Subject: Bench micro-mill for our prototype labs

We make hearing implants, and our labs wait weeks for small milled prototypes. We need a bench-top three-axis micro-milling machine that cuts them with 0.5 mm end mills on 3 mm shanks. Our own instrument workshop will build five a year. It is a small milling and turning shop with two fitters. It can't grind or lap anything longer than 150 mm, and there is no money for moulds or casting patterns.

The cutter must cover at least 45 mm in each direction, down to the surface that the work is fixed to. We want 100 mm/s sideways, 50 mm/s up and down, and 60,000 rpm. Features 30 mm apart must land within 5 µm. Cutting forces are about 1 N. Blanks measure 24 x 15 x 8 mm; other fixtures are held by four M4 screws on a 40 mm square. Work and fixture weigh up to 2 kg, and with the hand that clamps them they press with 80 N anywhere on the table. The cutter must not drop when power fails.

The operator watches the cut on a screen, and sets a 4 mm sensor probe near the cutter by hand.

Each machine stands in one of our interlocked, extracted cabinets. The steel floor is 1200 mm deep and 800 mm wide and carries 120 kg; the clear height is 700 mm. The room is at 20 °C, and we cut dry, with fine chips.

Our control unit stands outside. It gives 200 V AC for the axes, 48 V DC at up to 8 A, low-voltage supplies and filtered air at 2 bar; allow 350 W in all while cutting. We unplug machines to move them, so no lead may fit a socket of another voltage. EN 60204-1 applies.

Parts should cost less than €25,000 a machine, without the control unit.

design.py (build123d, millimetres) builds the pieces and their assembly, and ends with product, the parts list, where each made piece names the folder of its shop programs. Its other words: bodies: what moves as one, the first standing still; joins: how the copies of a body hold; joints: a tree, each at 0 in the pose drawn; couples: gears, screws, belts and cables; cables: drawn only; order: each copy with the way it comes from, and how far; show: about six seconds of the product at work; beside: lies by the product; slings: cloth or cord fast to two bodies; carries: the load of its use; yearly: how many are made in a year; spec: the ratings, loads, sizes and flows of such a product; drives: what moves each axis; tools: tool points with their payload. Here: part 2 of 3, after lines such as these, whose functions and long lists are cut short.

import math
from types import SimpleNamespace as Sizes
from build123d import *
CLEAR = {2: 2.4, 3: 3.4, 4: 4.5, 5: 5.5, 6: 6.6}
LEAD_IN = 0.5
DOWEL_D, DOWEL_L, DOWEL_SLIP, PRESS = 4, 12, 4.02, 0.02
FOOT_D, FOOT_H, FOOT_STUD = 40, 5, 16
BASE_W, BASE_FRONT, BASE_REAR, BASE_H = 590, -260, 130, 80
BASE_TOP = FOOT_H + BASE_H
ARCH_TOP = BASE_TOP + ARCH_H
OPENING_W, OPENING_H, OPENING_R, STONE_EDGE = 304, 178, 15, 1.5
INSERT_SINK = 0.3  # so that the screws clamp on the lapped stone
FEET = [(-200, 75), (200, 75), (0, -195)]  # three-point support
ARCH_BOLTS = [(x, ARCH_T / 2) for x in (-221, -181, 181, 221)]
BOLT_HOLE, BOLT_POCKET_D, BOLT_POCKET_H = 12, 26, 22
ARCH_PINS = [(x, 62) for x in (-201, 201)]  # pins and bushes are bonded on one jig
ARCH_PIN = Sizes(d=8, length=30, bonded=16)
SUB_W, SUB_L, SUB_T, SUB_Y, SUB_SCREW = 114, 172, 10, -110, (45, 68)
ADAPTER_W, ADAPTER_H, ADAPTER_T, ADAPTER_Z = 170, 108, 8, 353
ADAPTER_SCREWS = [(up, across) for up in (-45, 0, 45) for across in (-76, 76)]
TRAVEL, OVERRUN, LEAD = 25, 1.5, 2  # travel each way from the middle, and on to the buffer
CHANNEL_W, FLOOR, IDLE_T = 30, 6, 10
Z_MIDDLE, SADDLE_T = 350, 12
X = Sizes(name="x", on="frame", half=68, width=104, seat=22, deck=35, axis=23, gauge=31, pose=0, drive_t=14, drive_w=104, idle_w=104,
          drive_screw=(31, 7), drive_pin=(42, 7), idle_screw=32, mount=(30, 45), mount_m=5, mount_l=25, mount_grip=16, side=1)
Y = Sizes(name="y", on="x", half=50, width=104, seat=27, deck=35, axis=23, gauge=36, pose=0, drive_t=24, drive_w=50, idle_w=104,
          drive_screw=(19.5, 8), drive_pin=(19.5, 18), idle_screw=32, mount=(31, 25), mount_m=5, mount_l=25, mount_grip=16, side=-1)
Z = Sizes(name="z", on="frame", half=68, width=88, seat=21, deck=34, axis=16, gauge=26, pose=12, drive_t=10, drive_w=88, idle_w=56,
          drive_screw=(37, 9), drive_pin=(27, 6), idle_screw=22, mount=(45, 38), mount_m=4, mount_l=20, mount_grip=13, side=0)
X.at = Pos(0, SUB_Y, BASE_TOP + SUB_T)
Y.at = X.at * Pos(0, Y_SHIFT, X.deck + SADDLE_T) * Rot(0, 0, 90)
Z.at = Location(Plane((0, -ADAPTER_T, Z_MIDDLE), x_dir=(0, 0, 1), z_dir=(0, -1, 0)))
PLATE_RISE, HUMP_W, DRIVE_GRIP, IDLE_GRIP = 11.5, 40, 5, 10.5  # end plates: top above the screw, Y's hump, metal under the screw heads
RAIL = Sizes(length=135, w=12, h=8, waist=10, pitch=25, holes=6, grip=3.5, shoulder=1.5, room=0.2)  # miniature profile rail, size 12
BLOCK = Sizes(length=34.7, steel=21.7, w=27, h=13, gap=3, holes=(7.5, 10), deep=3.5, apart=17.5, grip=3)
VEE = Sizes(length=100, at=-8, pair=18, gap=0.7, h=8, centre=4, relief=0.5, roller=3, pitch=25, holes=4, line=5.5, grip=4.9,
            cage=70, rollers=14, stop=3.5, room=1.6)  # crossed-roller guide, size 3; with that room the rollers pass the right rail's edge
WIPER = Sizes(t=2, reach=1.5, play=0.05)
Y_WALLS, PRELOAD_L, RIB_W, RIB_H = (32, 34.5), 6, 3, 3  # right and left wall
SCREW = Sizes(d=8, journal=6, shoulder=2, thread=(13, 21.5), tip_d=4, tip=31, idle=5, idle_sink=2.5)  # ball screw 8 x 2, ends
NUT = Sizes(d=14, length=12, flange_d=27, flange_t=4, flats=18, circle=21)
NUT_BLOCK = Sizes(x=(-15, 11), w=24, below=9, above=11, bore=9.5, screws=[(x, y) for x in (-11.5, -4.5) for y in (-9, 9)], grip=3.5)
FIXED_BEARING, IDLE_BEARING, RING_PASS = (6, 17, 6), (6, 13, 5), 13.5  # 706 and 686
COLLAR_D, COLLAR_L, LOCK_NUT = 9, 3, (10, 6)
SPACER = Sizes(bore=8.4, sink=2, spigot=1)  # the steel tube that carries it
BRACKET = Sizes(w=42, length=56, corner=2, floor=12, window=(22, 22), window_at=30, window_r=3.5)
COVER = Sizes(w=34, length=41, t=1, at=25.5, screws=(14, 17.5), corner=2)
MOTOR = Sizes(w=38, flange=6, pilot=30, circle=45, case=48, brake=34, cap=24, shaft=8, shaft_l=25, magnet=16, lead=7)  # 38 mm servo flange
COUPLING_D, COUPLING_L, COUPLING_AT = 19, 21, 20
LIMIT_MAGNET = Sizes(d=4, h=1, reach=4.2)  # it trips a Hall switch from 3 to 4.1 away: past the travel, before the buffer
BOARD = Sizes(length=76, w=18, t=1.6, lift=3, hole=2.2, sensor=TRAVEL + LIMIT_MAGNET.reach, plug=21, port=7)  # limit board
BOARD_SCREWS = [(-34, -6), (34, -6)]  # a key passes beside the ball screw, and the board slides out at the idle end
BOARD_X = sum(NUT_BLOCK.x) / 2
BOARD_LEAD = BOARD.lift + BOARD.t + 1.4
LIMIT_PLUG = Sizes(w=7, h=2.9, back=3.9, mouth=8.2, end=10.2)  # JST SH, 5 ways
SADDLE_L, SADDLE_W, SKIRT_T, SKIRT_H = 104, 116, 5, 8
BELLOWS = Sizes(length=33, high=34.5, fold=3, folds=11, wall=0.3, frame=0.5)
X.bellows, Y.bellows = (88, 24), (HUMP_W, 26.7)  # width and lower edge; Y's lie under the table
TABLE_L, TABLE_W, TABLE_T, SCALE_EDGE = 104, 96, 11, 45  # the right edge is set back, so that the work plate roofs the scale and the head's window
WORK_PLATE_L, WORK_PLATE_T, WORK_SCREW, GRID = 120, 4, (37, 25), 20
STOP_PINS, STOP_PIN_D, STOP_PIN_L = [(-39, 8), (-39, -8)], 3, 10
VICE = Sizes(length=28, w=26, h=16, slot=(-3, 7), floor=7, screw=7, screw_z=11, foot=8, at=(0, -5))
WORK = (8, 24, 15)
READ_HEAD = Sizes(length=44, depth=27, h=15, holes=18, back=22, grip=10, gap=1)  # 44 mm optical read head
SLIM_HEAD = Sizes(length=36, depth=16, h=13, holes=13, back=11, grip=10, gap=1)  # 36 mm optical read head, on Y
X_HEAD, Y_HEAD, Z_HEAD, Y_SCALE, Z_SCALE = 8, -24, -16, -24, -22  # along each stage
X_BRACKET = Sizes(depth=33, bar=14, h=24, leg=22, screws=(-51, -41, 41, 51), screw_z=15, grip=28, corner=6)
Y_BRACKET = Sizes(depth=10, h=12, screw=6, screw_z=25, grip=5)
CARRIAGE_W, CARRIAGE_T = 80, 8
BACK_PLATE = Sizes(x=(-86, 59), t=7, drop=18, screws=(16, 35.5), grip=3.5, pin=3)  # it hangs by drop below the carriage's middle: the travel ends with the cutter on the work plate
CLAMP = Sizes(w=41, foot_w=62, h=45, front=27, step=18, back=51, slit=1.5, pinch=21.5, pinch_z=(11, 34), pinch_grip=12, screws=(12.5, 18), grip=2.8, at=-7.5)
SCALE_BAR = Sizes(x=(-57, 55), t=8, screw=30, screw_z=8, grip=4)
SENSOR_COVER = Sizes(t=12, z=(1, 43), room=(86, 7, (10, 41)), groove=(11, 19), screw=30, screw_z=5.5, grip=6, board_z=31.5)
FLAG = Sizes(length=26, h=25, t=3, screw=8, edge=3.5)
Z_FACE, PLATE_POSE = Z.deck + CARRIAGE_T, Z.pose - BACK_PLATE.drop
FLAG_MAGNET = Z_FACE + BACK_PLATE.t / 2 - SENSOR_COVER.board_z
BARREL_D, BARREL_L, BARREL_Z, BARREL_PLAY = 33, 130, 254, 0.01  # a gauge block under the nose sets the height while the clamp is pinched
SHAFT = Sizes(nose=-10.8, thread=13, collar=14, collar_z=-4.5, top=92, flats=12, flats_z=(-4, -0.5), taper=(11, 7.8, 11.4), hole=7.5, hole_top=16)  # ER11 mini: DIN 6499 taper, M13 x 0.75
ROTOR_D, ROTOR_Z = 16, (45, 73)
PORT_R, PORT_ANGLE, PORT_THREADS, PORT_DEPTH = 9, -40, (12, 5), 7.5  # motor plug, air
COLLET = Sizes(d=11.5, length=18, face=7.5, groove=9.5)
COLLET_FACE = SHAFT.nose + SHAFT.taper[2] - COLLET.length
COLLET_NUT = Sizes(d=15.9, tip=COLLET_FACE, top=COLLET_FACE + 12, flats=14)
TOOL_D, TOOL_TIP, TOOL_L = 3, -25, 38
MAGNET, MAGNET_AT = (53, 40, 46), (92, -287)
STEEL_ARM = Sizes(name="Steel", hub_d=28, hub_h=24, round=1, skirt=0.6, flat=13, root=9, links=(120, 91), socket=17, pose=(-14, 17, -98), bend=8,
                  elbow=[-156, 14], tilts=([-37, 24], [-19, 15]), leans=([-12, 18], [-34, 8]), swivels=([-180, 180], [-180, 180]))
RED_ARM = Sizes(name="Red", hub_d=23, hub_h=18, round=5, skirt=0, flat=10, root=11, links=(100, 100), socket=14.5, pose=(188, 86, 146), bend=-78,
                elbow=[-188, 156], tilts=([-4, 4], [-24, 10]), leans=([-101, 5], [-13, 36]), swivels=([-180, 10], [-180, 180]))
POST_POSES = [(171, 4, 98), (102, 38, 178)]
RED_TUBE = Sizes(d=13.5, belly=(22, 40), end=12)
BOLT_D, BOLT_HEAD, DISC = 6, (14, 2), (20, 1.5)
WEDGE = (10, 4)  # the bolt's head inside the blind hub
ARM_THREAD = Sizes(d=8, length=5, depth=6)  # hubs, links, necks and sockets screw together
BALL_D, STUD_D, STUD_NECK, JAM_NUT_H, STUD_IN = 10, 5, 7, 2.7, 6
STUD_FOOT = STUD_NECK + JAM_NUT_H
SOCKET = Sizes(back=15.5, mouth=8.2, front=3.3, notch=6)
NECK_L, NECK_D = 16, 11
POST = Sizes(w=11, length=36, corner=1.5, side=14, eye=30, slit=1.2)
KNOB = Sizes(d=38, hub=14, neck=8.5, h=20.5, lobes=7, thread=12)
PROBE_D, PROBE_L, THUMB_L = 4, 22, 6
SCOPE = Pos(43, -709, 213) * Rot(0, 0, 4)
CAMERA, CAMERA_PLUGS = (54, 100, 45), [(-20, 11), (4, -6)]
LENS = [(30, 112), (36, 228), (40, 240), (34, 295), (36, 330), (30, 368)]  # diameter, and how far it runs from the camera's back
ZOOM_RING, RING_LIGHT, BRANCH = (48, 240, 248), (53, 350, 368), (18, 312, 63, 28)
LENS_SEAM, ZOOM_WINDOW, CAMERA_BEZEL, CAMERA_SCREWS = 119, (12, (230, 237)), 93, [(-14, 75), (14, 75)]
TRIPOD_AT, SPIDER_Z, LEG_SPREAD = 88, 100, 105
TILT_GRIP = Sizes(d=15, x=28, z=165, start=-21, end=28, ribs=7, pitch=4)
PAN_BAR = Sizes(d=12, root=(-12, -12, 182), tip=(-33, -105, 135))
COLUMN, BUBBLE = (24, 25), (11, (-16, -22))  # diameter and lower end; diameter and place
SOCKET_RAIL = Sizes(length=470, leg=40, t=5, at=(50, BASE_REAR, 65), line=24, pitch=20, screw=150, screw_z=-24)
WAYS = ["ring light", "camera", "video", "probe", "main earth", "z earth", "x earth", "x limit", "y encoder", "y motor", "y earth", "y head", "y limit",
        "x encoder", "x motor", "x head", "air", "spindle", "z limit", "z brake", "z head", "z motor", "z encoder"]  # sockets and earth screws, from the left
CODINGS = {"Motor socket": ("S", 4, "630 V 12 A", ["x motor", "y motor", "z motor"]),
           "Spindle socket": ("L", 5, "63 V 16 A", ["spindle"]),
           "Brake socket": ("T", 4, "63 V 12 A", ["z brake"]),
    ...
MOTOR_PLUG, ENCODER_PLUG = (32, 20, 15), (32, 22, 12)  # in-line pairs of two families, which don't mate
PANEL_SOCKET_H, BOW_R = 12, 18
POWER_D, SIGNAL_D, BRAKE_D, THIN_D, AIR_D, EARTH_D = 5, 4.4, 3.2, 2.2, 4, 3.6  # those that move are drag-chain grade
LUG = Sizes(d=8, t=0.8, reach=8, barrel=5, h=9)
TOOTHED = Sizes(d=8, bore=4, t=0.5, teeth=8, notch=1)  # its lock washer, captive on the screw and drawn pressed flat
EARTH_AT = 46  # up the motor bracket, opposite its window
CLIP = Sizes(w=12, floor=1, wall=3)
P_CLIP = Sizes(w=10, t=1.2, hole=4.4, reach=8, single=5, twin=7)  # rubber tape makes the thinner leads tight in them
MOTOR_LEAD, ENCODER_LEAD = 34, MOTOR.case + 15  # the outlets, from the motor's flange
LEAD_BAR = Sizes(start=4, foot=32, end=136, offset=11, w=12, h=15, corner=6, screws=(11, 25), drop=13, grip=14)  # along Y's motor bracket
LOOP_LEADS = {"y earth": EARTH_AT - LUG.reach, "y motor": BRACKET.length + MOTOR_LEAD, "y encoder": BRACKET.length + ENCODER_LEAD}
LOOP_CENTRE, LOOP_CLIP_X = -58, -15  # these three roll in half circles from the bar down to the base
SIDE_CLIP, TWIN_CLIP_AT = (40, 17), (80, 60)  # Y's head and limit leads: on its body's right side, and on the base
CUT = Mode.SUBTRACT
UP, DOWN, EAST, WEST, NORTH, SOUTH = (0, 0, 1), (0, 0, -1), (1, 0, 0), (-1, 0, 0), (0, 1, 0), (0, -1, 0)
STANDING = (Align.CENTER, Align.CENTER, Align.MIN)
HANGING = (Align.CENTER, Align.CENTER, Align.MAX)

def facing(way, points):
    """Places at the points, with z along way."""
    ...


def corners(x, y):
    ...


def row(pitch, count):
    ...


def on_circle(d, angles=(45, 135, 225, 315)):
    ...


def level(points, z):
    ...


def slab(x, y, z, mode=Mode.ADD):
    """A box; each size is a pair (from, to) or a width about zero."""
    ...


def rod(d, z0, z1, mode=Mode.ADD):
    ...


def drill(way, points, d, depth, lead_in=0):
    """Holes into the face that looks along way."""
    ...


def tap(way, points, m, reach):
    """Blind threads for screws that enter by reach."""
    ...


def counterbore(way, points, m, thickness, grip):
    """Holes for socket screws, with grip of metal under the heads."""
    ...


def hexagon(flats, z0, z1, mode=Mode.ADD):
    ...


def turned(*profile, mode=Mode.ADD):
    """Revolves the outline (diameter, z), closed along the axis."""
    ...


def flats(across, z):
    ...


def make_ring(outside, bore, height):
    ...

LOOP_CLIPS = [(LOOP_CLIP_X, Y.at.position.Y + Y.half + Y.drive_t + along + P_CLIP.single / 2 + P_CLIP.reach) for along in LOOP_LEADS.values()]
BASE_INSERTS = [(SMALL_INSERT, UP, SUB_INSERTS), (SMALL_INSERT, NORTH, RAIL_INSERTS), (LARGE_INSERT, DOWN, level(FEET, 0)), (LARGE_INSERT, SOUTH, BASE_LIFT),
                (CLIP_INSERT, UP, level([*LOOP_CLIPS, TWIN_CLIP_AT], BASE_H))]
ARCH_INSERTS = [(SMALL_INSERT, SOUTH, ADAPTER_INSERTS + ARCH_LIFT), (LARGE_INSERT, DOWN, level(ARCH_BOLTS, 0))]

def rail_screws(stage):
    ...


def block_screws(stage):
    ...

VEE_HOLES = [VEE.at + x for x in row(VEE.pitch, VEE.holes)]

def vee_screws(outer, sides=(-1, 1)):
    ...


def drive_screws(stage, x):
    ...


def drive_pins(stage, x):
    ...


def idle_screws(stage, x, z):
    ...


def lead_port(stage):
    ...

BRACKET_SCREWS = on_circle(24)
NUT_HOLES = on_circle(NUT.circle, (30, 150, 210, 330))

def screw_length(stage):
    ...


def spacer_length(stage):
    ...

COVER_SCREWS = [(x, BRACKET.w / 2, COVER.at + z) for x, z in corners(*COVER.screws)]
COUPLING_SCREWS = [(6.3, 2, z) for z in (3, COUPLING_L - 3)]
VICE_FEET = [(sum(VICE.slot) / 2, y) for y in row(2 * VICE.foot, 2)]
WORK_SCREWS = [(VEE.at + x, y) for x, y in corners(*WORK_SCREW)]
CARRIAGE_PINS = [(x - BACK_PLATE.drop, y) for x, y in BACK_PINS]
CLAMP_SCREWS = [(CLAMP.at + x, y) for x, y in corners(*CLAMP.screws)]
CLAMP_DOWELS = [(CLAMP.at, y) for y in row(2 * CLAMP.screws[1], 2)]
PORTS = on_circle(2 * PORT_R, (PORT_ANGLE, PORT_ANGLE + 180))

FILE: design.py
def make_collet_nut():
    size, z, room, latch = COLLET_NUT, COLLET_FACE, COLLET.d + 0.8, COLLET.groove + 1
    with BuildPart() as nut:
        turned((size.d - 3, z), (size.d, z + 1.5), (size.d, size.top - LEAD_IN), (size.d - 1, size.top))
        turned((COLLET.face, z), (room, z + 3), (room, z + 3.4), (latch, z + 3.4), (latch, z + 4.4), (SHAFT.thread, z + 4.4), (SHAFT.thread, size.top), mode=CUT)
        flats(size.flats, (z, z + 4))
    return nut.part


def make_end_mill():
    with BuildPart() as mill:
        turned((0.5, 0), (0.5, 1.5), (TOOL_D, 6), (TOOL_D, TOOL_L))
    return mill.part


def make_spindle_plug():
    with BuildPart() as plug:
        turned((PORT_THREADS[0], -4), (PORT_THREADS[0], 5), (14.5, 5), (14.5, 12), (9, 14), (9, 17))
        hexagon(13, 0, 3)
    return plug.part


def make_air_fitting():
    with BuildPart() as fitting:
        turned((5, -4), (5, 0), (7.8, 0), (7.8, 13), (6, 13), (6, 14), (8, 14), (8, 15))
        hexagon(8, 0, 4)
        turned((2.5, -4), (2.5, 3), (4.1, 3), (4.1, 15), mode=CUT)
    return fitting.part


# ======== Holder arms. One knob locks the elbow and both balls; the wedges and push rods inside are left undrawn

def make_magnetic_base():
    width, depth, height = MAGNET
    with BuildPart() as base:
        slab(width, depth, (0, height))
        chamfer(base.edges(), 1)
        tap(UP, [(0, 0, height)], STUD_D, STUD_IN)
        drill(WEST, [(-width / 2, 0, height / 2)], 28, 4)
        slab((-width / 2, 0), 6, (height / 2 - 12, height / 2 + 12))  # the sunk switch
    return base.part


def make_hub(arm, blind=False):
    """The face on the friction disc is z = 0, and the link leaves along +x."""
    middle = arm.hub_h / 2
    with BuildPart() as hub:
        rod(arm.hub_d, -arm.skirt, arm.hub_h)
        fillet(hub.edges().sort_by(Axis.Z)[-1], arm.round)
        chamfer(hub.edges().sort_by(Axis.Z)[0], LEAD_IN)
        if arm.skirt:
            rod(DISC[0] + 1, -arm.skirt, 0, CUT)
        rod(BOLT_D + 0.1, 0, middle if blind else arm.hub_h, CUT)
        if blind:
            rod(WEDGE[0] + 0.1, middle, middle + WEDGE[1] + 0.5, CUT)
        drill(EAST, [(arm.hub_d / 2, 0, middle)], arm.root + 0.5, arm.hub_d / 2 - arm.flat)
        drill(EAST, [(arm.flat, 0, middle)], ARM_THREAD.d, ARM_THREAD.depth)
    return hub.part


def bolt_length(arm):
    """From the middle of the far hub to the tip in the knob."""
    return 1.5 * arm.hub_h + DISC[1] + KNOB.thread - 3


def make_elbow_bolt(arm):
    (d, height), seat = BOLT_HEAD, arm.hub_h / 2
    with BuildPart() as bolt:
        rod(BOLT_D, -bolt_length(arm), 0)
        if arm is RED_ARM:
            turned((BOLT_D, 0), (BOLT_D, seat), (d, seat), (d, seat + height - LEAD_IN), (d - 2 * LEAD_IN, seat + height))
            hexagon(d / 2, seat + LEAD_IN, seat + height, CUT)
        else:
            rod(WEDGE[0], 0, WEDGE[1])
    return bolt.part


def make_friction_disc():
    return make_ring(DISC[0], BOLT_D + 0.3, DISC[1])


def link_ends(arm, length):
    """Its two threads, each from shoulder to tip."""
    far = length - SOCKET.back - NECK_L * (arm is STEEL_ARM)
    return (arm.flat, arm.flat - ARM_THREAD.length), (far, far + ARM_THREAD.length)


def make_steel_link(length):
    shoulders, tips = zip(*link_ends(STEEL_ARM, length))
    with BuildPart() as link:
        rod(STEEL_ARM.root, *shoulders)
        rod(ARM_THREAD.d, *tips)
    return link.part


def make_socket_neck():
    """Widens a steel link to its socket; like socket and stud it is drawn about the ball's centre."""
    with BuildPart() as neck:
        turned((NECK_D, -SOCKET.back - NECK_L), (STEEL_ARM.socket - 1, -SOCKET.back))
        rod(ARM_THREAD.d, -SOCKET.back, ARM_THREAD.length - SOCKET.back)
        drill(DOWN, [(0, 0, -SOCKET.back - NECK_L)], ARM_THREAD.d, ARM_THREAD.depth)
    return neck.part


def make_red_link():
    (near, far), tips = zip(*link_ends(RED_ARM, RED_ARM.links[0]))
    with BuildPart() as link:
        turned((RED_ARM.root, near), *((RED_TUBE.d, z) for z in RED_TUBE.belly), (RED_TUBE.end, far))
        rod(ARM_THREAD.d, *tips)
    return link.part


def make_ball_socket(arm):
    """The notch toward +x lets the stud fold over square."""
    with BuildPart() as socket:
        turned((arm.socket - 1, -SOCKET.back), (arm.socket, 3 - SOCKET.back), (arm.socket, 0), (arm.socket - 3, SOCKET.front))
        Sphere(BALL_D / 2 + 0.02, rotation=(0, 0, 180), mode=CUT)
        rod(SOCKET.mouth, 0, SOCKET.front, CUT)
        slab((0, arm.socket), SOCKET.notch, (0, SOCKET.front), CUT)
        drill(EAST, [(arm.socket, 0, 0)], SOCKET.notch, arm.socket)
        drill(DOWN, [(0, 0, -SOCKET.back)], ARM_THREAD.d, ARM_THREAD.depth)
    return socket.part


def make_ball_stud():
    tip = STUD_FOOT + STUD_IN
    with BuildPart() as stud:
        Sphere(BALL_D / 2)
        turned((STUD_D, 0), (STUD_D, tip - 0.6), (STUD_D - 1.2, tip))
        rod(BALL_D, -BALL_D, 0.3 - BALL_D / 2, CUT)
    return stud.part


def make_clamp_post():
    half = POST.w / 2
    with BuildPart() as post:
        slab(POST.w, POST.w, (0, POST.length))
        chamfer(post.edges().filter_by(Axis.Z), POST.corner)
        tap(DOWN, [(0, 0, 0)], STUD_D, STUD_IN)
        drill(EAST, [(half, 0, POST.side)], STUD_D, POST.w)
        drill(EAST, [(half, 0, POST.eye)], PROBE_D + 0.1, POST.w)
        drill(SOUTH, [(0, -half, POST.eye)], 3, POST.w)
        slab(POST.w, POST.slit, (POST.eye, POST.length), CUT)
    return post.part


def lobed(d, lobes, z0, z1):
    with BuildSketch(Plane.XY.offset(z0)) as grip:
        Circle(d / 2)
        with PolarLocations(0.58 * d, lobes):
            Circle(0.17 * d, mode=CUT)
        fillet(grip.vertices(), 0.05 * d)
    extrude(grip.sketch, amount=z1 - z0)


def make_star_knob():
    with BuildPart() as knob:
        lobed(KNOB.d, KNOB.lobes, KNOB.neck, KNOB.h)
        fillet(knob.faces().filter_by(Axis.Z).edges(), 1.5)
        turned((KNOB.hub, 0), (KNOB.hub + 4, KNOB.neck))
        rod(BOLT_D, 0, KNOB.thread, CUT)
    return knob.part


def make_thumb_screw():
    with BuildPart() as screw:
        lobed(17, KNOB.lobes, 11, 18)
        turned((3, 0), (3, THUMB_L), (7, THUMB_L), (9, 11))
    return screw.part


def make_probe():
    with BuildPart() as probe:
        turned((1, -PROBE_L / 2 - 4), (PROBE_D, -PROBE_L / 2), (PROBE_D, PROBE_L / 2))
    return probe.part


# ======== Microscope, looking along +y from the middle of the camera's back

def barrel(d, y0, y1, x=0, z=0, mode=Mode.ADD):
    with Locations(*facing(NORTH, [(x, y0, z)])):
        Cylinder(d / 2, y1 - y0, align=STANDING, mode=mode)


def make_camera():
    width, length, height = CAMERA
    with BuildPart() as camera:
        slab(width, (0, length), height)
        fillet(camera.edges().filter_by(Axis.Y), 4)
        fillet(camera.faces().filter_by(Axis.Y).edges(), 1.5)
        for side in (-1, 1):  # seam between the shells
            slab((side * width / 2, side * (width / 2 - 0.5)), (0, length), 0.6, CUT)
        slab((width / 2 - 2, width / 2), (56, 62), (-6, 6), CUT)  # back-focus window
        slab((-9, -6), (0, 2), (5, 17), CUT)  # mode switches
        slab(width, (CAMERA_BEZEL - 0.6, CAMERA_BEZEL), (height / 2 - 0.5, height / 2), CUT)  # seam of the front bezel
        drill(UP, level(CAMERA_SCREWS, height / 2), 3.5, 0.6)
        drill(SOUTH, [(-8, 0, 19.5), (5, 0, 11), (-10, 0, -3), (-4, 0, -3)], 2.5, 2)
        barrel(25.4, length - 5, length, mode=CUT)  # C-mount, 1-32 UN
        drill(DOWN, [(0, TRIPOD_AT, -height / 2)], 6.35, 8)  # 1/4-20 UNC
    return camera.part


def make_zoom_lens():
    d, y, length, rise = BRANCH
    with BuildPart() as lens:
        barrel(25.4, CAMERA[1] - 4, CAMERA[1])
        for (diameter, end), start in zip(LENS, [CAMERA[1], *(end for _, end in LENS)]):
            barrel(diameter, start, end)
        barrel(LENS[1][0], LENS_SEAM, LENS_SEAM + 1, mode=CUT)  # seam of the adapter tube
        barrel(LENS[1][0] - 2, LENS_SEAM, LENS_SEAM + 1)
        slab(*ZOOM_WINDOW, (LENS[2][0] / 2 - 1.5, LENS[2][0] / 2), CUT)
        with Locations(Pos(0, y, 0) * Rot(0, 90 - rise, 0)):  # side branch for coaxial light
            Cylinder(d / 2, length, align=STANDING)
            with Locations((0, 0, length)):
                Cylinder(d / 2 - 4, 10, align=HANGING, mode=CUT)
        barrel(24, LENS[-1][1] - 3, LENS[-1][1], mode=CUT)
    return lens.part


def make_lens_ring(size, bore):
    d, start, end = size
    with BuildPart() as ring:
        barrel(d, start, end)
        chamfer(ring.edges().filter_by(GeomType.CIRCLE), (end - start) / 8)
        barrel(bore, start, end, mode=CUT)
    return ring.part


def make_camera_plug(d, length):
    with BuildPart() as plug:
        turned((d, 0), (d, 0.4 * length), (d - 3, 0.4 * length), (7, length))
    return plug.part


def make_tripod():
    top = SCOPE.position.Z - CAMERA[2] / 2
    with BuildPart() as tripod:
        turned((56, SPIDER_Z - 24), (72, SPIDER_Z - 8), (72, SPIDER_Z), (30, SPIDER_Z), (30, SPIDER_Z + 14), (38, SPIDER_Z + 16),
               (38, top - 38), (30, top - 30), (14, top - 28), (14, top - 12))
        slab(42, (-44, 12), (top - 12, top))
        rod(6.35, top, top + 5)
        rod(*COLUMN, SPIDER_Z)
        with Locations((*BUBBLE[1], SPIDER_Z)):  # spirit level
            Cylinder(BUBBLE[0] / 2, 3, align=STANDING)
        for z, d, reach in ((top - 52, 28, 40), (SPIDER_Z + 9, 11, 42)):  # fluted head and pan locks
            with Locations(*facing(EAST, [(reach, 0, z)])):
                Cylinder(d / 2, 18, align=HANGING)
                with PolarLocations(0.6 * d, 6):
                    Cylinder(0.17 * d, 18, align=HANGING, mode=CUT)
                Cylinder(4, reach, align=HANGING)
        grip = TILT_GRIP
        slab((0, grip.x), (grip.start + 2, 0), (grip.z - 4, grip.z + 4))
        barrel(grip.d - 3, grip.start, grip.end, grip.x, grip.z)
        for k in range(grip.ribs):
            barrel(grip.d, grip.end - (k + 0.5) * grip.pitch, grip.end - k * grip.pitch, grip.x, grip.z)
        bar = Vector(PAN_BAR.tip) - Vector(PAN_BAR.root)
        with Locations(*facing(bar, [PAN_BAR.root])):
            Cylinder(PAN_BAR.d / 2, bar.length, align=STANDING)
        for x, y in on_circle(2, (90, 210, 330)):
            hip, toe = Vector(24 * x, 24 * y, SPIDER_Z - 12), Vector(LEG_SPREAD * x, LEG_SPREAD * y, 12)
            with Locations(*facing(toe - hip, [hip])):
                Cone(12, 9, (toe - hip).length, align=STANDING)
            with Locations((toe.X, toe.Y, 0)):
                Cone(14, 11, 20, align=STANDING)
    return tripod.part


# ======== Wiring

SOCKETS = {name: (x, SOCKET_RAIL.line, 0) for name, x in zip(WAYS, row(SOCKET_RAIL.pitch, len(WAYS)))}
RAIL_SCREWS = [(x, SOCKET_RAIL.t, SOCKET_RAIL.screw_z) for x in row(2 * SOCKET_RAIL.screw, 2)]


def make_socket_rail():
    size = SOCKET_RAIL
    with BuildPart() as rail:
        slab(size.length, (0, size.leg), (-size.t, 0))
        slab(size.length, (0, size.t), (-size.leg, 0))
        for name, at in SOCKETS.items():
            drill(UP, [at], 4 if "earth" in name else 12, size.t)  # M4 or M12 x 1
        drill(NORTH, RAIL_SCREWS, CLEAR[6], size.t)
    return rail.part


def make_panel_socket(bore=0):
    """Its pins and coding key are left undrawn"""
    with BuildPart() as socket:
        turned((12, -14), (12, 0), (13, 0), (13, 8), (9, PANEL_SOCKET_H))
        hexagon(14, 0, 4)
        if bore:
            rod(bore, -14, PANEL_SOCKET_H, CUT)
    return socket.part


def make_earth_lug():
    with BuildPart() as lug:
        rod(LUG.d, 0, LUG.t)
        slab((0, LUG.reach), LUG.barrel - 1, (0, LUG.t))
        with Locations((LUG.reach, 0, 0)):
            Cylinder(LUG.barrel / 2, LUG.h, align=STANDING)
        rod(4.3, 0, LUG.t, CUT)
    return lug.part


def make_toothed_washer():
    with BuildPart() as washer:
        with BuildSketch():
            Circle(TOOTHED.d / 2)
            Circle(TOOTHED.bore / 2, mode=CUT)
            with PolarLocations(TOOTHED.d / 2, TOOTHED.teeth):
                Rectangle(2 * TOOTHED.notch, TOOTHED.notch, mode=CUT)
        extrude(amount=TOOTHED.t)
    return washer.part


def make_grommet():
    with BuildPart() as grommet:
        turned((BOARD.port - 1, -6), (BOARD.port + 0.6, -5), (BOARD.port + 0.6, 0), (BOARD.port + 3, 0), (BOARD.port + 3, 1.5))
        rod(THIN_D + 0.1, -6, 1.5, CUT)  # the port squeezes it shut on the lead
    return grommet.part


def make_cable_clip(room):
    """Cables pass along x."""
    with BuildPart() as clip:
        slab(CLIP.w, room + 2 * CLIP.wall, (0, POWER_D + 2 * CLIP.floor))
        slab(CLIP.w, room, (CLIP.floor, CLIP.floor + POWER_D), CUT)
    return clip.part


def clip_eye(d):
    """Where the lead lies in a P-clip of that size: y and z from the screw's foot."""
    return -d / 2 - P_CLIP.reach, d / 2 + P_CLIP.t


def make_p_clip(d):
    """About its screw, drawn shut; the lead passes along x."""
    y, z = clip_eye(d)
    with BuildPart() as clip:
        slab(P_CLIP.w, (y, 0), (0, 2 * P_CLIP.t))
        rod(P_CLIP.w, 0, 2 * P_CLIP.t)
        with Locations(*facing(EAST, [(0, y, z)])):
            Cylinder(z, P_CLIP.w)
            Cylinder(d / 2, P_CLIP.w, mode=CUT)
        rod(P_CLIP.hole, 0, 2 * P_CLIP.t, CUT)
    return clip.part


BAR_TOP = -clip_eye(P_CLIP.single)[1]
BAR_CLIPS = [(along - clip_eye(P_CLIP.single)[0], LEAD_BAR.offset + LEAD_BAR.w / 2, BAR_TOP) for along in LOOP_LEADS.values()]


def make_lead_bar():
    """Carries clips in line with the Y motor's outlets; y = 0 is the bracket's side and z = 0 the motor's axis."""
    size, outer = LEAD_BAR, LEAD_BAR.offset + LEAD_BAR.w
    with BuildPart() as bar:
        with BuildSketch(Plane.XY.offset(BAR_TOP)) as outline:
            Polygon((size.start, 0), (size.foot, 0), (size.foot, size.offset), (size.end, size.offset), (size.end, outer), (size.start, outer), align=None)
            fillet(outline.vertices().sort_by_distance((size.foot, size.offset))[0], size.corner)
        extrude(amount=size.h, dir=DOWN)
        drill(UP, BAR_CLIPS, 4, size.h)
        counterbore(NORTH, [(x, outer, -size.drop) for x in size.screws], 3, outer, size.grip)
    return bar.part


def make_inline_plug(size):
    length, width, height = size
    with BuildPart() as plug:
        slab((-length / 2, 2), width, (0, height))
        slab((2, length / 2), width - 3, (0, height - 1.5))
        chamfer(plug.edges().filter_by(Axis.X), 0.6)
        slab((-4, 11), 5, (height - 2, height + 2))  # latch
    return plug.part


# ======== Where each copy stands, and the order of assembly

PLACES, BODIES, JOINS, JOINTS, COUPLES, DRIVES, SLINGS = {}, {"frame": []}, [], [], [], [], []
HERE = Location()


def point(at, x=0, y=0, z=0):
    return list((at * Pos(x, y, z)).position)


def heading(at, way=UP):
    return list(Vector(point(at, *way)) - at.position)


def place(piece, body, *places):
    """Notes copies of a piece on a body, and gives their names."""
    known = PLACES.setdefault(piece, [])
    names = [f"{piece}-{len(known) + k + 1}" for k in range(len(places))]
    known.extend(places)
    BODIES.setdefault(body, []).extend(names)
    return names


class Bench:
    """A run of assembly steps, in the frame of the machine or of one of its stages."""

    def __init__(self, at=HERE):
        self.at, self.steps = at, []

    def step(self, names, way, travel):
        self.steps.append({"put": names, "from": heading(self.at, way), "travel": travel})

    def put(self, piece, body, places, way=UP, travel=60, join=None):
        places = places if isinstance(places, list) else [places]
        names = place(piece, body, *(self.at * at for at in places))
        self.step(names, way, travel)
        JOINS.extend([name, *join] for name in names if join)
        return names[0] if len(names) == 1 else names

    def screws(self, size, body, way, points, kind="Screw"):
        return self.put(f"{kind} {size}", body, facing(way, points), way, int(size.split("x")[1]) + 35)

    def bearing(self, name, outer, inner, at, way, travel, shaft):
        rings = place(f"{name} outer ring", outer, self.at * at) + place(f"{name} inner ring", inner, self.at * at)
        self.step(rings, way, travel)
        JOINS.append([rings[1], shaft, "press"])  # journals are ground k5, about 0.004 tight, and drawn at their nominal size

    def group(self, name, aside, way, travel):
        self.steps.append({"group": name, "steps": aside.steps})
        self.step([f"@{name}"], way, travel)

    def steer(self, name, aside, *moves):
        """A group that comes in by several straight moves, given from its place outward."""
        self.steps += [{"group": name, "steps": aside.steps}, {"put": [f"@{name}"], "path": [heading(self.at, move) for move in moves]}]


def build_frame():
    """The base lies on trestles, and the arch stays in its sling until it is bolted; the frame is set down on its feet last."""
    bench, aside = Bench(Pos(0, 0, FOOT_H)), Bench(Pos(0, 0, BASE_TOP))
    for site, piece, inserts in ((bench, "Granite base", BASE_INSERTS), (aside, "Granite arch", ARCH_INSERTS)):
        stone = site.put(piece, "frame", HERE)
        for insert, way, points in inserts:
            site.put(f"Insert M{insert.thread}", "frame", [at * Pos(0, 0, -INSERT_SINK) for at in facing(way, points)], way, 40, (stone, "glue"))
    bench.put("Dowel 8x30", "frame", facing(UP, level(ARCH_PINS, BASE_H - ARCH_PIN.bonded)), join=("Granite base-1", "glue"))
    aside.put("Pin bush", "frame", facing(DOWN, level(ARCH_PINS, INSERT_SINK)), DOWN, 40, ("Granite arch-1", "glue"))
    bench.group("arch", aside, UP, 40)
    bench.put("Washer M10", "frame", facing(DOWN, level(ARCH_BOLTS, BOLT_POCKET_H)), DOWN, 30)
    bench.screws("M10x80", "frame", DOWN, level(ARCH_BOLTS, BOLT_POCKET_H - 2))
    bench.put("Foot", "frame", facing(UP, level(FEET, -FOOT_H)), DOWN, 30)
    Y.base_clips = fit_clips(bench, "frame", P_CLIP.single, [Pos(*at, BASE_H) for at in LOOP_CLIPS])
    Y.twin_clip, = fit_clips(bench, "frame", P_CLIP.twin, [Pos(*TWIN_CLIP_AT, BASE_H) * Rot(0, 0, 180)])
    return bench.steps


def fit_body(bench, stage, under):
    bench.put("Dowel 4x12", stage.on, [Pos(0, y, -DOWEL_L / 2) for y in row(2 * stage.mount[1], 2)], join=(under, "press"))
    body = bench.put(f"{stage.name.upper()} body", stage.on, HERE, travel=30)
    bench.screws(f"M{stage.mount_m}x{stage.mount_l}", stage.on, UP, level(corners(*stage.mount), stage.mount_grip))
    if stage.side:
        fit_board(bench, stage, Pos(BOARD_X, 0, FLOOR) * Rot(0, 0, 90 - 90 * stage.side))
        bench.put("Grommet", stage.on, facing((0, stage.side, 0), lead_port(stage)), (0, stage.side, 0), 15, (body, "press"))
    JOINTS.append({"name": stage.name, "type": "slide", "on": stage.on, "moves": stage.name, "at": point(stage.at, stage.pose, 0, stage.deck),
                   "axis": heading(stage.at, EAST), "range": [end - stage.pose for end in row(2 * (TRAVEL + OVERRUN), 2)]})  # from buffer to buffer
    return body


def fit_board(bench, stage, at):
    way = heading(at)
    bench.put("Board spacer", stage.on, [at * Pos(x, y, 0) for x, y in BOARD_SCREWS], way)
    aside = Bench(bench.at * at * Pos(0, 0, BOARD.lift))
    board = aside.put("Limit board", stage.on, HERE)
    aside.put("Limit plug", stage.on, Pos(BOARD.plug, 0, BOARD.t), UP, 10, (board, "solder"))
    bench.group(f"{stage.name} limit board", aside, way, 60)
    bench.screws("M2x8", stage.on, way, [point(at, x, y, BOARD.lift + BOARD.t) for x, y in BOARD_SCREWS])


def fit_earth(bench, body, at):
    """A ring lug under a screw of its own, in a thread that is masked from the anodising; gives the lug's mouth."""
    bench.put("Earth lug", body, at, heading(at), 15)
    aside = Bench(bench.at * at * Pos(0, 0, LUG.t))
    screw = aside.screws("M4x6", body, UP, [(0, 0, TOOTHED.t)])
    aside.put("Toothed washer", body, HERE, DOWN, 10)
    bench.group(f"{screw} with its washer", aside, heading(at), 40)
    return bench.at * at * Pos(LUG.reach, 0, LUG.h)


def fit_clips(bench, body, d, places):
    """P-clips under their screws; gives the middle of each eye."""
    way = heading(places[0])
    bench.put(f"P-clip {d}", body, places, way, 15)
    bench.screws("M4x10", body, way, [point(at, z=2 * P_CLIP.t) for at in places])
    return [bench.at * at * Pos(0, *clip_eye(d)) for at in places]


def fit_bellows(bench, stage, piece, plates):
    """One on each end plate. Both end frames stick on hook-and-loop tape and pull off by hand"""
    names = [bench.put(piece, stage.on, Rot(0, 0, turn) * Pos(stage.half - BELLOWS.length, 0, 0), join=(plate, "glue")) for turn, plate in zip((0, 180), plates)]
    SLINGS.extend([name, stage.on, stage.name] for name in names)
    return names


def fit_rails(bench, stage):
    for y in row(2 * stage.gauge, 2):
        bench.put("Profile rail", stage.on, Pos(0, y, stage.seat))
    bench.screws("M3x10", stage.on, UP, level(rail_screws(stage), stage.seat + RAIL.grip))
    for x in (BLOCK.apart, -BLOCK.apart):
        bench.put("Guide block", stage.name, [Pos(stage.pose + x, y, stage.seat) for y in row(2 * stage.gauge, 2)], WEST, 115)


def fit_drive(bench, stage):
    """End plates, ball screw, bearings, bracket, coupling and motor; gives the two end plates."""
    axis, fixed, rotor = stage.name.upper(), stage.on, f"{stage.name} screw"
    root = stage.half + stage.drive_t
    shoulder, flange = root - SCREW.shoulder, root + BRACKET.length

    def along(x, roll=0):
        return Location(Plane((x, 0, stage.axis), x_dir=NORTH, z_dir=EAST)) * Rot(0, 0, roll)

    def end_stop(site, side, travel):
        stop = Bench(stage.at * facing((-side, 0, 0), [(side * (stage.half + SPACER.sink), 0, stage.axis)])[0])
        spacer = stop.put("Short spacer" if stage is Y else "Long spacer", fixed, HERE)
        stop.put("Short buffer", fixed, Pos(0, 0, spacer_length(stage)), UP, 10, (spacer, "glue"))
        site.group(f"{stage.name} {'motor' if side > 0 else 'idle'} stop", stop, WEST, travel)
        return spacer

    aside = Bench(stage.at)
    drive_plate = aside.put(f"{axis} drive plate", fixed, Pos(stage.half, 0, 0))
    aside.put("Dowel 4x12", fixed, facing(EAST, drive_pins(stage, stage.half - DOWEL_L / 2)), WEST, 20, (drive_plate, "press"))
    bench.group(f"{stage.name} drive end", aside, EAST, 30)
    bench.screws("M4x12", fixed, EAST, drive_screws(stage, stage.half + DRIVE_GRIP))
    JOINS.append([end_stop(bench, 1, 150), drive_plate, "glue"])

    aside, nut_at = Bench(stage.at), along(stage.pose + NUT_BLOCK.x[1])
    pair = place(f"{axis} ball screw", rotor, stage.at * along(shoulder)) + place(f"{axis} ball nut", stage.name, stage.at * nut_at)
    screw = pair[0]
    aside.step(pair, UP, 30)
    block = aside.put("Nut block", stage.name, Pos(stage.pose, 0, stage.axis), WEST, 100)
    if stage.side:
        aside.put("Limit magnet", stage.name, Pos(stage.pose + BOARD_X, 0, stage.axis - NUT_BLOCK.below), DOWN, 15, (block, "glue"))
    aside.screws("M3x10", stage.name, EAST, [point(nut_at, x, y, NUT.flange_t) for x, y in NUT_HOLES])
    idle_stop = end_stop(aside, -1, 45)
    aside.bearing("Idle bearing", fixed, rotor, along(shoulder - screw_length(stage) - SCREW.idle), WEST, 15, screw)  # pressed to the shoulder by its inner ring
    bench.steer(rotor, aside, (-75, 0, 0), (0, 0, 50))
    bench.put("Nut shim", stage.name, Pos(stage.pose, 0, stage.axis + NUT_BLOCK.above))

    for k in (0, 1):
        bench.bearing("Thrust bearing", fixed, rotor, along(shoulder + k * FIXED_BEARING[2]), EAST, 40, screw)
    collar_x = shoulder + 2 * FIXED_BEARING[2]
    bench.put("Bearing collar", rotor, along(collar_x), EAST, 30)
    bench.put("Lock nut", rotor, along(collar_x + COLLAR_L), EAST, 30)

    idle_plate = bench.put(f"{axis} idle plate", fixed, Pos(-stage.half, 0, 0), WEST, 20, (idle_stop, "glue"))
    bench.screws("M4x16", fixed, UP, idle_screws(stage, -stage.half - IDLE_T / 2, FLOOR + IDLE_GRIP))

    roll = 90 * (stage is not Z)  # X's window looks to the front; Y's looks to the right, and its leads leave to the left
    bracket, motor = along(root, roll), along(flange, -90 * (stage is Y))
    bench.put("Z motor bracket" if stage is Z else "Motor bracket", fixed, bracket, EAST, 40)
    bench.screws("M3x20", fixed, EAST, [point(bracket, x, y, BRACKET.floor) for x, y in BRACKET_SCREWS])
    coupling = bench.put("Coupling", rotor, along(root + COUPLING_AT, roll), EAST, 45, (screw, "clamp"))
    kind, at = "Brake servo" if stage is Z else "Servo", stage.at * motor
    unit = place(f"{kind} case", fixed, at) + place(f"{kind} rotor", rotor, at) + place(f"{kind} lead cover", fixed, at)
    unit += place(f"{kind} encoder", fixed, at * Pos(0, 0, MOTOR.case + MOTOR.brake * (stage is Z)))
    if stage is Z:
        unit += place("Brake servo brake", fixed, at * Pos(0, 0, MOTOR.case))
    bench.step(unit, EAST, 40)
    JOINS.append([coupling, unit[1], "clamp"])
    bench.screws("M3x12", fixed, EAST, [point(motor, x, y, MOTOR.flange) for x, y in on_circle(MOTOR.circle)])
    out = heading(bracket, NORTH)
    bench.screws("M2x6", rotor, out, [point(bracket, x, y, COUPLING_AT + z) for x, y, z in COUPLING_SCREWS])
    bench.put("Z window cover" if stage is Z else "Window cover", fixed, bracket * Pos(0, BRACKET.w / 2, COVER.at) * Rot(-90, 0, 0), out, 20)
    bench.screws("M2x5", fixed, out, [point(bracket, x, y + COVER.t, z) for x, y, z in COVER_SCREWS])

    stage.motor, stage.earth = at, fit_earth(bench, fixed, bracket * Location(Plane((0, -BRACKET.w / 2, EARTH_AT), x_dir=DOWN, z_dir=SOUTH)))
    COUPLES.append({"follows": rotor, "drive": stage.name, "ratio": -360 / LEAD, "between": pair, "unit": True})
    JOINTS.append({"name": rotor, "type": "hinge", "on": fixed, "moves": rotor, "at": point(stage.at, shoulder + FIXED_BEARING[2], 0, stage.axis), "axis": heading(stage.at, EAST)})
    # 0.16 N m at 3000 rpm on a lead of 2 at 90%; the drive is limited to 0.25 N m, which is what the thrust bearings take
    DRIVES.append({"joint": stage.name, "by": unit[:2], "rated": 450, "peak": 700, "speed": 50 if stage is Z else 100, "brake": stage is Z})
    return drive_plate, idle_plate


def fit_head(bench, stage, body, at, piece="Read head", size=READ_HEAD):
    way = heading(at)
    bench.put(piece, body, at, way, 30)
    bench.screws("M3x16", body, way, [point(at, x, -size.back, size.grip) for x in row(2 * size.holes, 2)])
    stage.head = stage.at * at * Pos(size.length / 2, -size.depth / 2, size.h / 2)

def fit_table(bench):
    """The right rail is the datum. The rest of the guide goes in meshed, with the table; the left rail is pushed home and then screwed down."""
    line = Y.seat + VEE.centre
    left, right = (Pos(VEE.at, 0, 0) * Rot(0, 0, turn) * Pos(0, Y.gauge, line) for turn in (0, 180))
    bench.put("Vee rail", "x", right)
    bench.screws("M3x10", "x", UP, level(vee_screws(True, [-1]), Y.seat + VEE.grip))
    aside = Bench(Y.at)
    table = aside.put("Table", "y", Pos(0, 0, Y.deck))
    inner = aside.put("Vee rail", "y", [side * Rot(180, 0, 0) for side in (left, right)], DOWN)
    aside.screws("M3x10", "y", DOWN, level(vee_screws(False), Y.deck - VEE.grip))
    aside.put("Scale tape", "y", Pos(Y_SCALE, -SCALE_EDGE, Y_WALLS[0] + SLIM_HEAD.h / 2), SOUTH, join=(table, "glue"))
    for name, side, rail in zip(("left cage", "right cage"), (left, right), inner):
        cage = aside.put("Roller cage", name, side, heading(side, NORTH), 20)
        JOINTS.append({"name": name, "type": "slide", "on": "x", "moves": name, "at": point(Y.at * side), "axis": heading(Y.at, EAST), "range": row(TRAVEL + OVERRUN, 2)})
        COUPLES.append({"follows": name, "drive": "y", "ratio": 0.5, "between": [cage, rail], "unit": True})
    aside.put("Vee rail", "x", left, NORTH, 20)
    bench.steer("table", aside, (0, VEE.room - 0.1, 0), (0, 0, 30))
    bench.screws("M3x6", "x", NORTH, [(x, Y.gauge + VEE.pair / 2 + PRELOAD_L, line) for x in VEE_HOLES], "Set screw")
    bench.screws("M3x10", "x", UP, level(vee_screws(True, [1]), Y.seat + VEE.grip))
    for end in (-1, 1):
        way, face = (end, 0, 0), VEE.at + end * VEE.length / 2
        bench.put("Rail wiper", "y", [Pos(end * (VEE.length + WIPER.t) / 2, 0, 0) * side for side in (left, right)], way, 30)
        bench.screws("M2x5", "y", way, [(face + end * WIPER.t, y, line) for y in row(2 * (Y.gauge - VEE.stop), 2)])
        bench.screws("M2x3", "x", way, [(face, y, line) for y in row(2 * (Y.gauge + VEE.stop), 2)])
    return table


def build_xy():
    """Shoulders and dowels square the axes to 0.02 in 50; the controller's error map, measured by laser, takes out the rest."""
    bench = Bench(X.at)
    sub_plate = bench.put("Sub plate", "frame", Pos(0, 0, -SUB_T))
    bench.screws("M6x16", "frame", UP, level(corners(*SUB_SCREW), 3.5 - SUB_T))
    fit_body(bench, X, sub_plate)
    fit_rails(bench, X)
    bellows = fit_bellows(bench, X, "Bellows", fit_drive(bench, X))
    saddle = bench.put("Saddle", "x", Pos(0, 0, X.deck))
    JOINS.extend([name, saddle, "glue"] for name in bellows)
    bench.screws("M3x6", "x", UP, level(block_screws(X), X.deck + BLOCK.grip))
    bench.screws("M3x10", "x", UP, level(NUT_BLOCK.screws, X.deck + NUT_BLOCK.grip))
    bench.put("Scale tape", "x", Pos(X_HEAD, -SADDLE_W / 2, X_BRACKET.h + READ_HEAD.h / 2), SOUTH, join=(saddle, "glue"))
    bench.put("X head bracket", "frame", Pos(0, -X.width / 2, 0), SOUTH)
    bench.screws("M4x35", "frame", SOUTH, [(x, -X.width / 2 - X_BRACKET.grip, X_BRACKET.screw_z) for x in X_BRACKET.screws])
    fit_head(bench, X, "frame", Pos(X_HEAD, -SADDLE_W / 2 - READ_HEAD.gap, X_BRACKET.h))

    bench.at = Y.at
    fit_body(bench, Y, saddle)
    bellows = fit_bellows(bench, Y, "Y bellows", fit_drive(bench, Y))
    table = fit_table(bench)
    JOINS.extend([name, table, "glue"] for name in bellows)
    bench.screws("M3x10", "y", UP, level(NUT_BLOCK.screws, Y.deck + NUT_BLOCK.grip))
    bench.put("Y head bracket", "x", Pos(Y_HEAD, -Y.width / 2, Y_WALLS[0]), SOUTH)
    bench.screws("M3x10", "x", SOUTH, [(Y_HEAD + x, -Y.width / 2 - Y_BRACKET.grip, Y_BRACKET.screw_z) for x in row(2 * Y_BRACKET.screw, 2)])
    fit_head(bench, Y, "x", Pos(Y_HEAD, -SCALE_EDGE - SLIM_HEAD.gap, Y_WALLS[0]), "Slim read head", SLIM_HEAD)
    Y.side_clip, = fit_clips(bench, "x", P_CLIP.twin, [Location(Plane((SIDE_CLIP[0], -Y.width / 2, SIDE_CLIP[1]), x_dir=WEST, z_dir=SOUTH))])
    bench.at = Y.at * Pos(Y.half + Y.drive_t, BRACKET.w / 2, Y.axis)
    bench.put("Lead bar", "x", HERE, NORTH, 30)
    bench.screws("M3x20", "x", NORTH, [(x, LEAD_BAR.grip, -LEAD_BAR.drop) for x in LEAD_BAR.screws])
    Y.bar_clips = fit_clips(bench, "x", P_CLIP.single, [Pos(*at) * Rot(0, 0, -90) for at in BAR_CLIPS])

    bench.at = Y.at * Pos(0, 0, Y.deck + TABLE_T)
    work_plate = bench.put("Work plate", "y", HERE)
    bench.screws("M3x10", "y", UP, level(WORK_SCREWS, WORK_PLATE_T), "Countersunk screw")
    bench.put("Dowel 3x10", "y", facing(UP, level(STOP_PINS, 0)), join=(work_plate, "press"))
    bench.at = bench.at * Pos(*VICE.at, WORK_PLATE_T)
    bench.put("Vice", "y", HERE)
    bench.screws("M3x10", "y", UP, level(VICE_FEET, VICE.floor), "Countersunk screw")
    bench.put("Workpiece", "y", Pos(VICE.slot[1], 0, VICE.floor))
    bench.screws("M3x16", "y", WEST, [(VICE.slot[1] - WORK[0] - 16, y, VICE.screw_z) for y in row(2 * VICE.screw, 2)])
    return bench.steps


SPINDLE = Pos(0, -ADAPTER_T - Z_FACE - BACK_PLATE.t - CLAMP.back, BARREL_Z)
CLAMP_AT = Pos(0, SPINDLE.position.Y, Z_MIDDLE + PLATE_POSE + CLAMP.at - CLAMP.h / 2)
Z_BOARD = Location(Plane((0, Z.width / 2 + SENSOR_COVER.room[1], SENSOR_COVER.board_z), x_dir=WEST, z_dir=SOUTH))


def build_z():
    bench, side, edge = Bench(Z.at), Z.width / 2, Z_FACE + BACK_PLATE.t / 2
    adapter = bench.put("Adapter plate", "frame", Pos(ADAPTER_Z - Z_MIDDLE, 0, -ADAPTER_T))
    bench.screws("M6x16", "frame", UP, [(ADAPTER_Z - Z_MIDDLE + x, y, 3.5 - ADAPTER_T) for x, y in ADAPTER_SCREWS])
    fit_body(bench, Z, adapter)
    fit_rails(bench, Z)
    fit_drive(bench, Z)
    carriage = bench.put("Z carriage", "z", Pos(Z.pose, 0, Z.deck))
    bench.screws("M3x6", "z", UP, [(Z.pose + x, y, Z.deck + BLOCK.grip) for x, y in block_screws(Z)])
    bench.screws("M3x16", "z", UP, [(Z.pose + x, y, Z.deck + NUT_BLOCK.grip) for x, y in NUT_BLOCK.screws])
    bench.put("Dowel 3x10", "z", [Pos(Z.pose + x, y, Z_FACE - STOP_PIN_L / 2) for x, y in CARRIAGE_PINS], join=(carriage, "press"))
    bar = bench.put("Scale bar", "frame", Pos(0, -side, 0))
    bench.screws("M3x10", "frame", SOUTH, [(x, -side - SCALE_BAR.grip, SCALE_BAR.screw_z) for x in row(2 * SCALE_BAR.screw, 2)])
    scale_z = Z.seat + RAIL.shoulder
    bench.put("Scale tape", "frame", Location(Plane((Z_SCALE, -(CARRIAGE_W + READ_HEAD.h) / 2, scale_z), x_dir=WEST, z_dir=SOUTH)), join=(bar, "glue"))

    aside = Bench(Z.at * Pos(PLATE_POSE, 0, Z_FACE))
    plate = aside.put("Back plate", "z", HERE)
    aside.put("Dowel 4x12", "z", facing(UP, level(CLAMP_DOWELS, BACK_PLATE.t - DOWEL_L / 2)), join=(plate, "press"))
    aside.step(place("Spindle clamp", "z", CLAMP_AT), UP, 30)
    aside.screws("M4x12", "z", DOWN, level(CLAMP_SCREWS, BACK_PLATE.t - CLAMP.grip))
    flag_at = Location(Plane((BACK_PLATE.drop, CARRIAGE_W / 2, BACK_PLATE.t / 2), x_dir=EAST, z_dir=NORTH))
    flag = aside.put("Limit flag", "z", flag_at, NORTH)
    aside.put("Limit magnet", "z", flag_at * Pos(0, FLAG_MAGNET, FLAG.t - LIMIT_MAGNET.h), NORTH, 15, (flag, "glue"))
    aside.screws("M2x8", "z", NORTH, [point(flag_at, x, 0, FLAG.t) for x in row(2 * FLAG.screw, 2)])
    bench.group("spindle mount", aside, UP, 50)
    bench.screws("M3x10", "z", UP, [(PLATE_POSE + x, y, Z_FACE + BACK_PLATE.grip) for x, y in corners(*BACK_PLATE.screws)])
    fit_head(bench, Z, "z", Location(Plane((Z_HEAD, -CARRIAGE_W / 2, edge - READ_HEAD.back), x_dir=WEST, z_dir=SOUTH)))

    aside = Bench(Z.at)
    aside.put("Sensor cover", "frame", Pos(0, side, 0))
    fit_board(aside, Z, Z_BOARD)
    bench.steer("z sensors", aside, (0, 8, 0), (0, 0, 60))
    bench.screws("M3x12", "frame", NORTH, [(x, side + SENSOR_COVER.grip, SENSOR_COVER.screw_z) for x in row(2 * SENSOR_COVER.screw, 2)])
    return bench.steps


def build_spindle():
    unit = Bench(SPINDLE)
    housing, shaft = place("Spindle housing", "z", SPINDLE) + place("Spindle shaft", "spindle", SPINDLE)
    unit.step([housing, shaft], UP, 30)
    unit.put("Spindle plug", "z", Pos(*PORTS[0], BARREL_L), UP, 20)
    unit.put("Air fitting", "z", Pos(*PORTS[1], BARREL_L), UP, 20)
    chuck = place("Collet", "spindle", SPINDLE) + place("Collet nut", "spindle", SPINDLE)
    unit.step(chuck, DOWN, 20)
    unit.put("End mill", "spindle", Pos(0, 0, TOOL_TIP), DOWN, 40, (chuck[0], "clamp"))  # nut and taper close the collet, with no screw across its slits

    bench = Bench(CLAMP_AT)
    bench.group("motor spindle", unit, UP, 150)
    bench.screws("M4x25", "z", WEST, [(-CLAMP.pinch_grip, -CLAMP.pinch, z) for z in CLAMP.pinch_z])
    JOINS.append(["Spindle clamp-1", housing, "clamp"])
    JOINTS.append({"name": "spindle", "type": "hinge", "on": "z", "moves": "spindle", "at": point(SPINDLE, z=ROTOR_Z[0]), "axis": DOWN})
    DRIVES.append({"joint": "spindle", "by": [housing, shaft], "rated": 0.03, "peak": 0.045, "speed": 360000, "brake": False})  # at 5.3 and 8 A; 36 of the 48 V are back EMF at full speed
    return bench.steps


def posed(origin, pose):
    turn, lean, roll = pose
    return Pos(*origin) * Rot(0, 0, turn) * Rot(0, lean, 0) * Rot(0, 0, roll)


def build_arm(bench, arm, first_stud, carrier, post_pose, post_body):
    """An arm from the stud on its carrier to the post at its far end; gives the post's place."""
    name, (first, second) = arm.name, arm.links
    bodies = [f"{name.lower()} arm {part}" for part in ("inner", "outer")]
    elbow = posed(first_stud.position, arm.pose) * Pos(0, 0, first)
    # In a link's frame z runs from the elbow to the ball, and x along the elbow, away from the disc.
    links = [elbow * Rot(0, 180, 0), elbow * Pos(arm.hub_h + DISC[1], 0, 0) * Rot(arm.bend, 0, 0)]
    studs = [first_stud, posed(point(links[1], z=second), post_pose)]
    crosswise = Location(Plane((0, 0, 0), x_dir=UP, z_dir=EAST))
    hubs, parts = [], []
    for k, (link, stud, length, body, held) in enumerate(zip(links, studs, arm.links, bodies, (carrier, post_body))):
        ball, axis, stem = Vector(point(link, z=length)), Vector(heading(link)), Vector(heading(stud))
        end = Location(Plane(ball, x_dir=stem - axis * stem.dot(axis), z_dir=axis))
        socket, pin = place(f"{name} socket", body, end) + place("Ball stud", held, stud)
        size, hub = (name, "Red hub") if arm is RED_ARM else (("Lower", "Orange hub"), ("Upper", "Orange blind hub"))[k]
        hubs += place(hub, body, link * crosswise * Pos(0, 0, -arm.hub_h / 2))
        parts += [socket, pin, *place("Jam nut", held, stud * Pos(0, 0, STUD_NECK)), *place(f"{size} link", body, link)]
        if arm is STEEL_ARM:
            parts += place("Socket neck", body, end)
        on, moves = (body, held) if k else (held, body)
        JOINTS.append({"name": f"{body} ball", "type": "ball", "on": on, "moves": moves, "at": list(ball), "axis": list(stem if k else -stem), "holds_by": [socket, pin],
                       "range": {"tilt": arm.tilts[k], "lean": arm.leans[k], "turn": arm.swivels[k]}})
    disc, = place("Friction disc", bodies[0], links[0] * crosswise * Pos(0, 0, -arm.hub_h / 2 - DISC[1]))
    JOINTS.insert(-1, {"name": f"{name.lower()} elbow", "type": "hinge", "on": bodies[0], "moves": bodies[1], "at": point(elbow), "axis": heading(elbow, EAST),
                       "range": arm.elbow, "holds_by": [disc, hubs[1]]})
    post = studs[1] * Pos(0, 0, STUD_FOOT)
    parts += place(f"{name} elbow bolt", bodies[1], links[1] * crosswise) + place("Star knob", bodies[1], links[0] * crosswise * Pos(0, 0, arm.hub_h / 2))
    bench.step([*parts, *hubs, disc, *place("Clamp post", post_body, post)], heading(first_stud, DOWN), 15)
    return post


STAND = Sizes()


def build_holder():
    bench = Bench()
    bench.put("Magnetic base", "frame", Pos(*MAGNET_AT, 0))
    post = build_arm(bench, STEEL_ARM, Pos(*MAGNET_AT, MAGNET[2] + STUD_FOOT) * Rot(180, 0, 0), "frame", POST_POSES[0], "middle post")
    bench.put("Thumb screw", "middle post", post * Pos(0, THUMB_L - POST.w / 2, POST.eye) * Rot(90, 0, 0), heading(post, SOUTH), 15)
    post = build_arm(bench, RED_ARM, post * Pos(POST.w / 2 + STUD_FOOT, 0, POST.side) * Rot(0, -90, 0), "middle post", POST_POSES[1], "probe post")
    STAND.probe = post * Pos(0, 0, POST.eye) * Rot(0, 90, 0)
    bench.put("Probe", "probe post", STAND.probe, heading(STAND.probe), 30)
    bench.put("Thumb screw", "probe post", post * Pos(0, PROBE_D / 2, POST.eye) * Rot(-90, 0, 0), heading(post, NORTH), 15)
    return bench.steps


def build_microscope():
    bench = Bench(SCOPE)
    bench.put("Tripod", "frame", Pos(0, TRIPOD_AT, -SCOPE.position.Z))
    camera = bench.put("Camera", "frame", HERE)
    lens = place("Zoom lens", "frame", SCOPE) + place("Zoom ring", "frame", SCOPE)
    bench.step(lens, NORTH, 20)
    bench.put("Ring light", "frame", HERE, NORTH, 25, (lens[0], "clamp"))
    for piece, (x, z) in zip(("Power plug", "Video plug"), CAMERA_PLUGS):
        bench.put(piece, "frame", facing(SOUTH, [(x, 0, z)]), SOUTH, 20)
    return bench.steps


PLUGS = {"z encoder": Pos(142, 11, ARCH_TOP), "z motor": Pos(108, 62, ARCH_TOP), "x motor": Pos(266, -34, BASE_TOP), "x encoder": Pos(262, -12, BASE_TOP)}
CLIPS = {"crown": Pos(0, 32, ARCH_TOP), "opening": Pos(116, 24, BASE_TOP + OPENING_H) * Rot(180, 0, -70)}  # they take the pull of Z's moving loops


def build_wiring():
    bench = Bench(Pos(*SOCKET_RAIL.at))
    bench.put("Socket rail", "frame", HERE, NORTH)
    bench.screws("M6x16", "frame", NORTH, RAIL_SCREWS)
    bench.put("Air coupling", "frame", Pos(*SOCKETS["air"]))
    for name, at in SOCKETS.items():
        if "earth" in name:
            fit_earth(bench, "frame", Pos(*at) * Rot(0, 0, 90))
    for piece, (*_, ways) in CODINGS.items():
        bench.put(piece, "frame", [Pos(*SOCKETS[name]) for name in ways])
    bench.at = HERE
    bench.put("Wide cable clip", "frame", CLIPS["crown"], UP, 20, ("Granite arch-1", "glue"))
    bench.put("Cable clip", "frame", CLIPS["opening"], DOWN, 20, ("Granite arch-1", "glue"))
    for name, at in PLUGS.items():  # they lie on the stone, held by their cables
        bench.put("Inline plug" if "motor" in name else "Encoder plug", "frame", at, join=("Granite arch-1" if name.startswith("z") else "Granite base-1", "rests"))
    return bench.steps


ORDER = build_frame() + build_z() + build_xy() + build_spindle() + build_wiring() + build_microscope() + build_holder()


# ======== Cables

def on(body, *points):
    """Points of a cable that move with a body; one of six numbers has its direction too."""
    return [[body, list(at[:3]), *([list(at[3:])] if at[3:] else [])] for at in points]


def outlet(at, spot, way):
    return (*point(at, *spot), *heading(at, way))


def plug(name, end, y=0):
    length, _, height = MOTOR_PLUG if "motor" in name else ENCODER_PLUG
    return outlet(PLUGS[name], (end * length / 2, y, height / 2), EAST)


def clipped(name, y=0):
    return [outlet(CLIPS[name], (x, y, CLIP.floor + POWER_D / 2), EAST) for x in row(CLIP.w, 2)]


def gripped(eye, way=1, y=0):
    """Through a P-clip, along its x or against it."""
    return [outlet(eye, (way * x, y, 0), (way, 0, 0)) for x in row(P_CLIP.w, 2)]


def rolling(name):
    """From the lead bar to the base in a half circle of radius 38, which rolls on the stone as X moves."""
    k = list(LOOP_LEADS).index(name)
    upper, lower = Y.bar_clips[k], Y.base_clips[k]
    radius = (upper.position.Z - lower.position.Z) / 2
    centre = Pos(LOOP_CENTRE, lower.position.Y, lower.position.Z + radius)
    bow = [outlet(centre * Rot(0, -angle, 0), (0, 0, radius), WEST) for angle in range(0, 181, 30)]
    return on("x", *gripped(upper, -1), *bow) + on("frame", *gripped(lower))


def socket(name, side=SOUTH):
    """The bow from that side down into a socket of the rail."""
    at = Pos(*SOCKET_RAIL.at) * Pos(*SOCKETS[name]) * (Pos(0, LUG.reach, LUG.h) if "earth" in name else Pos(0, 0, PANEL_SOCKET_H))
    side = Vector(side).normalized()
    return [outlet(at, BOW_R * (side + UP), -side), outlet(at, (0, 0, 0), DOWN)]


def on_table(name, x, y):
    """From that spot along the table, round the left of the base and up to the rail."""
    lane, z, end = 8 * WAYS.index(name), POWER_D / 2 + 0.5, socket(name, NORTH)
    left, rear, under = -BASE_W / 2 - 12 - lane, BASE_REAR + 75 + lane, end[0][0]
    return [(x, y, z, *WEST), (left, BASE_FRONT, z, *NORTH), (left, BASE_REAR, z, *NORTH), (-BASE_W / 2 + 60, rear, z, *EAST),
            (under - 50, rear, z, *EAST), (under - 4, rear - 4, 55), *end]


def cable(d, through, finish="black rubber"):
    return {"d": d, "finish": finish, "through": through}


EARTH = "green and yellow plastic"
HEAD_OUTLET = ((0, 0, 0), EAST)
HOOD, LYING = MOTOR.w / 2 + MOTOR.lead, BASE_TOP + 3.5
Z_LIMIT, X_LIMIT, Y_LIMIT = (outlet(at, (BOARD.plug, LIMIT_PLUG.end, BOARD_LEAD - BOARD.lift), NORTH) for at in PLACES["Limit board"])
CABLES = [
    cable(POWER_D, on("frame", outlet(X.motor, (0, HOOD, MOTOR_LEAD), (1, 1, -0.3)), (156, -78, 146), (167, -45, 115), (205, -34, 96), plug("x motor", -1))),
    cable(POWER_D, on("frame", plug("x motor", 1), (322, -5, 93), (320, 65, 92), (265, 103, LYING + 1), (170, 103, LYING + 1), (120, 110, 93), *socket("x motor"))),
    cable(SIGNAL_D, on("frame", outlet(X.motor, (0, HOOD, ENCODER_LEAD), (1, 1, -0.3)), (180, -74, 149), (173, -32, 120), (205, -13, 96), plug("x encoder", -1))),
    cable(SIGNAL_D, on("frame", plug("x encoder", 1), (308, 10, 93), (306, 62, 92), (260, 94, LYING + 1), (160, 94, LYING + 1), (102, 106, 93), *socket("x encoder"))),
    cable(SIGNAL_D, on("frame", outlet(X.head, *HEAD_OUTLET), (58, -184, 123), (78, -181, 104), (104, -171, LYING + 1), (140, -165, LYING), (196, -118, LYING), (240, -94, LYING),
                       (310, -55, LYING), (336, 0, LYING), (330, 72, LYING), (268, 112, LYING), (190, 111, LYING), (142, 116, 92), *socket("x head"))),
    cable(THIN_D, on("frame", X_LIMIT, (X_LIMIT[0], SUB_Y + X.width / 2 + 2, X_LIMIT[2], *NORTH), (30, -15, 98), (42, 45, LYING), (36, 95, LYING - 1), (10, 110, LYING - 1),
                     (-20, 116, LYING), *socket("x limit"))),
    cable(POWER_D, on("x", outlet(Y.motor, (0, HOOD, MOTOR_LEAD), NORTH)) + rolling("y motor") + on("frame", (10, 78, 91, *NORTH), *socket("y motor"))),
    cable(SIGNAL_D, on("x", outlet(Y.motor, (0, HOOD, ENCODER_LEAD), NORTH)) + rolling("y encoder") + on("frame", (8, 104, 93, *NORTH), *socket("y encoder", (1, -2, 0)))),
    cable(SIGNAL_D, on("x", outlet(Y.head, *HEAD_OUTLET), *gripped(Y.side_clip, -1, -THIN_D / 2), (74, -22, 165))
          + on("frame", (128, 24, 136), (126, 60, 105), *gripped(Y.twin_clip, 1, THIN_D / 2), (52, 96, 93, *NORTH), *socket("y head"))),
    cable(THIN_D, on("x", Y_LIMIT, (Y.width / 2 + 2, *Y_LIMIT[1:]), (63, -120, 156, *NORTH), *gripped(Y.side_clip, -1, SIGNAL_D / 2), (76, -24, 158))
          + on("frame", (134, 22, 128), (130, 62, 100), *gripped(Y.twin_clip, 1, -SIGNAL_D / 2), (65, 85, 91, *NORTH), *socket("y limit"))),
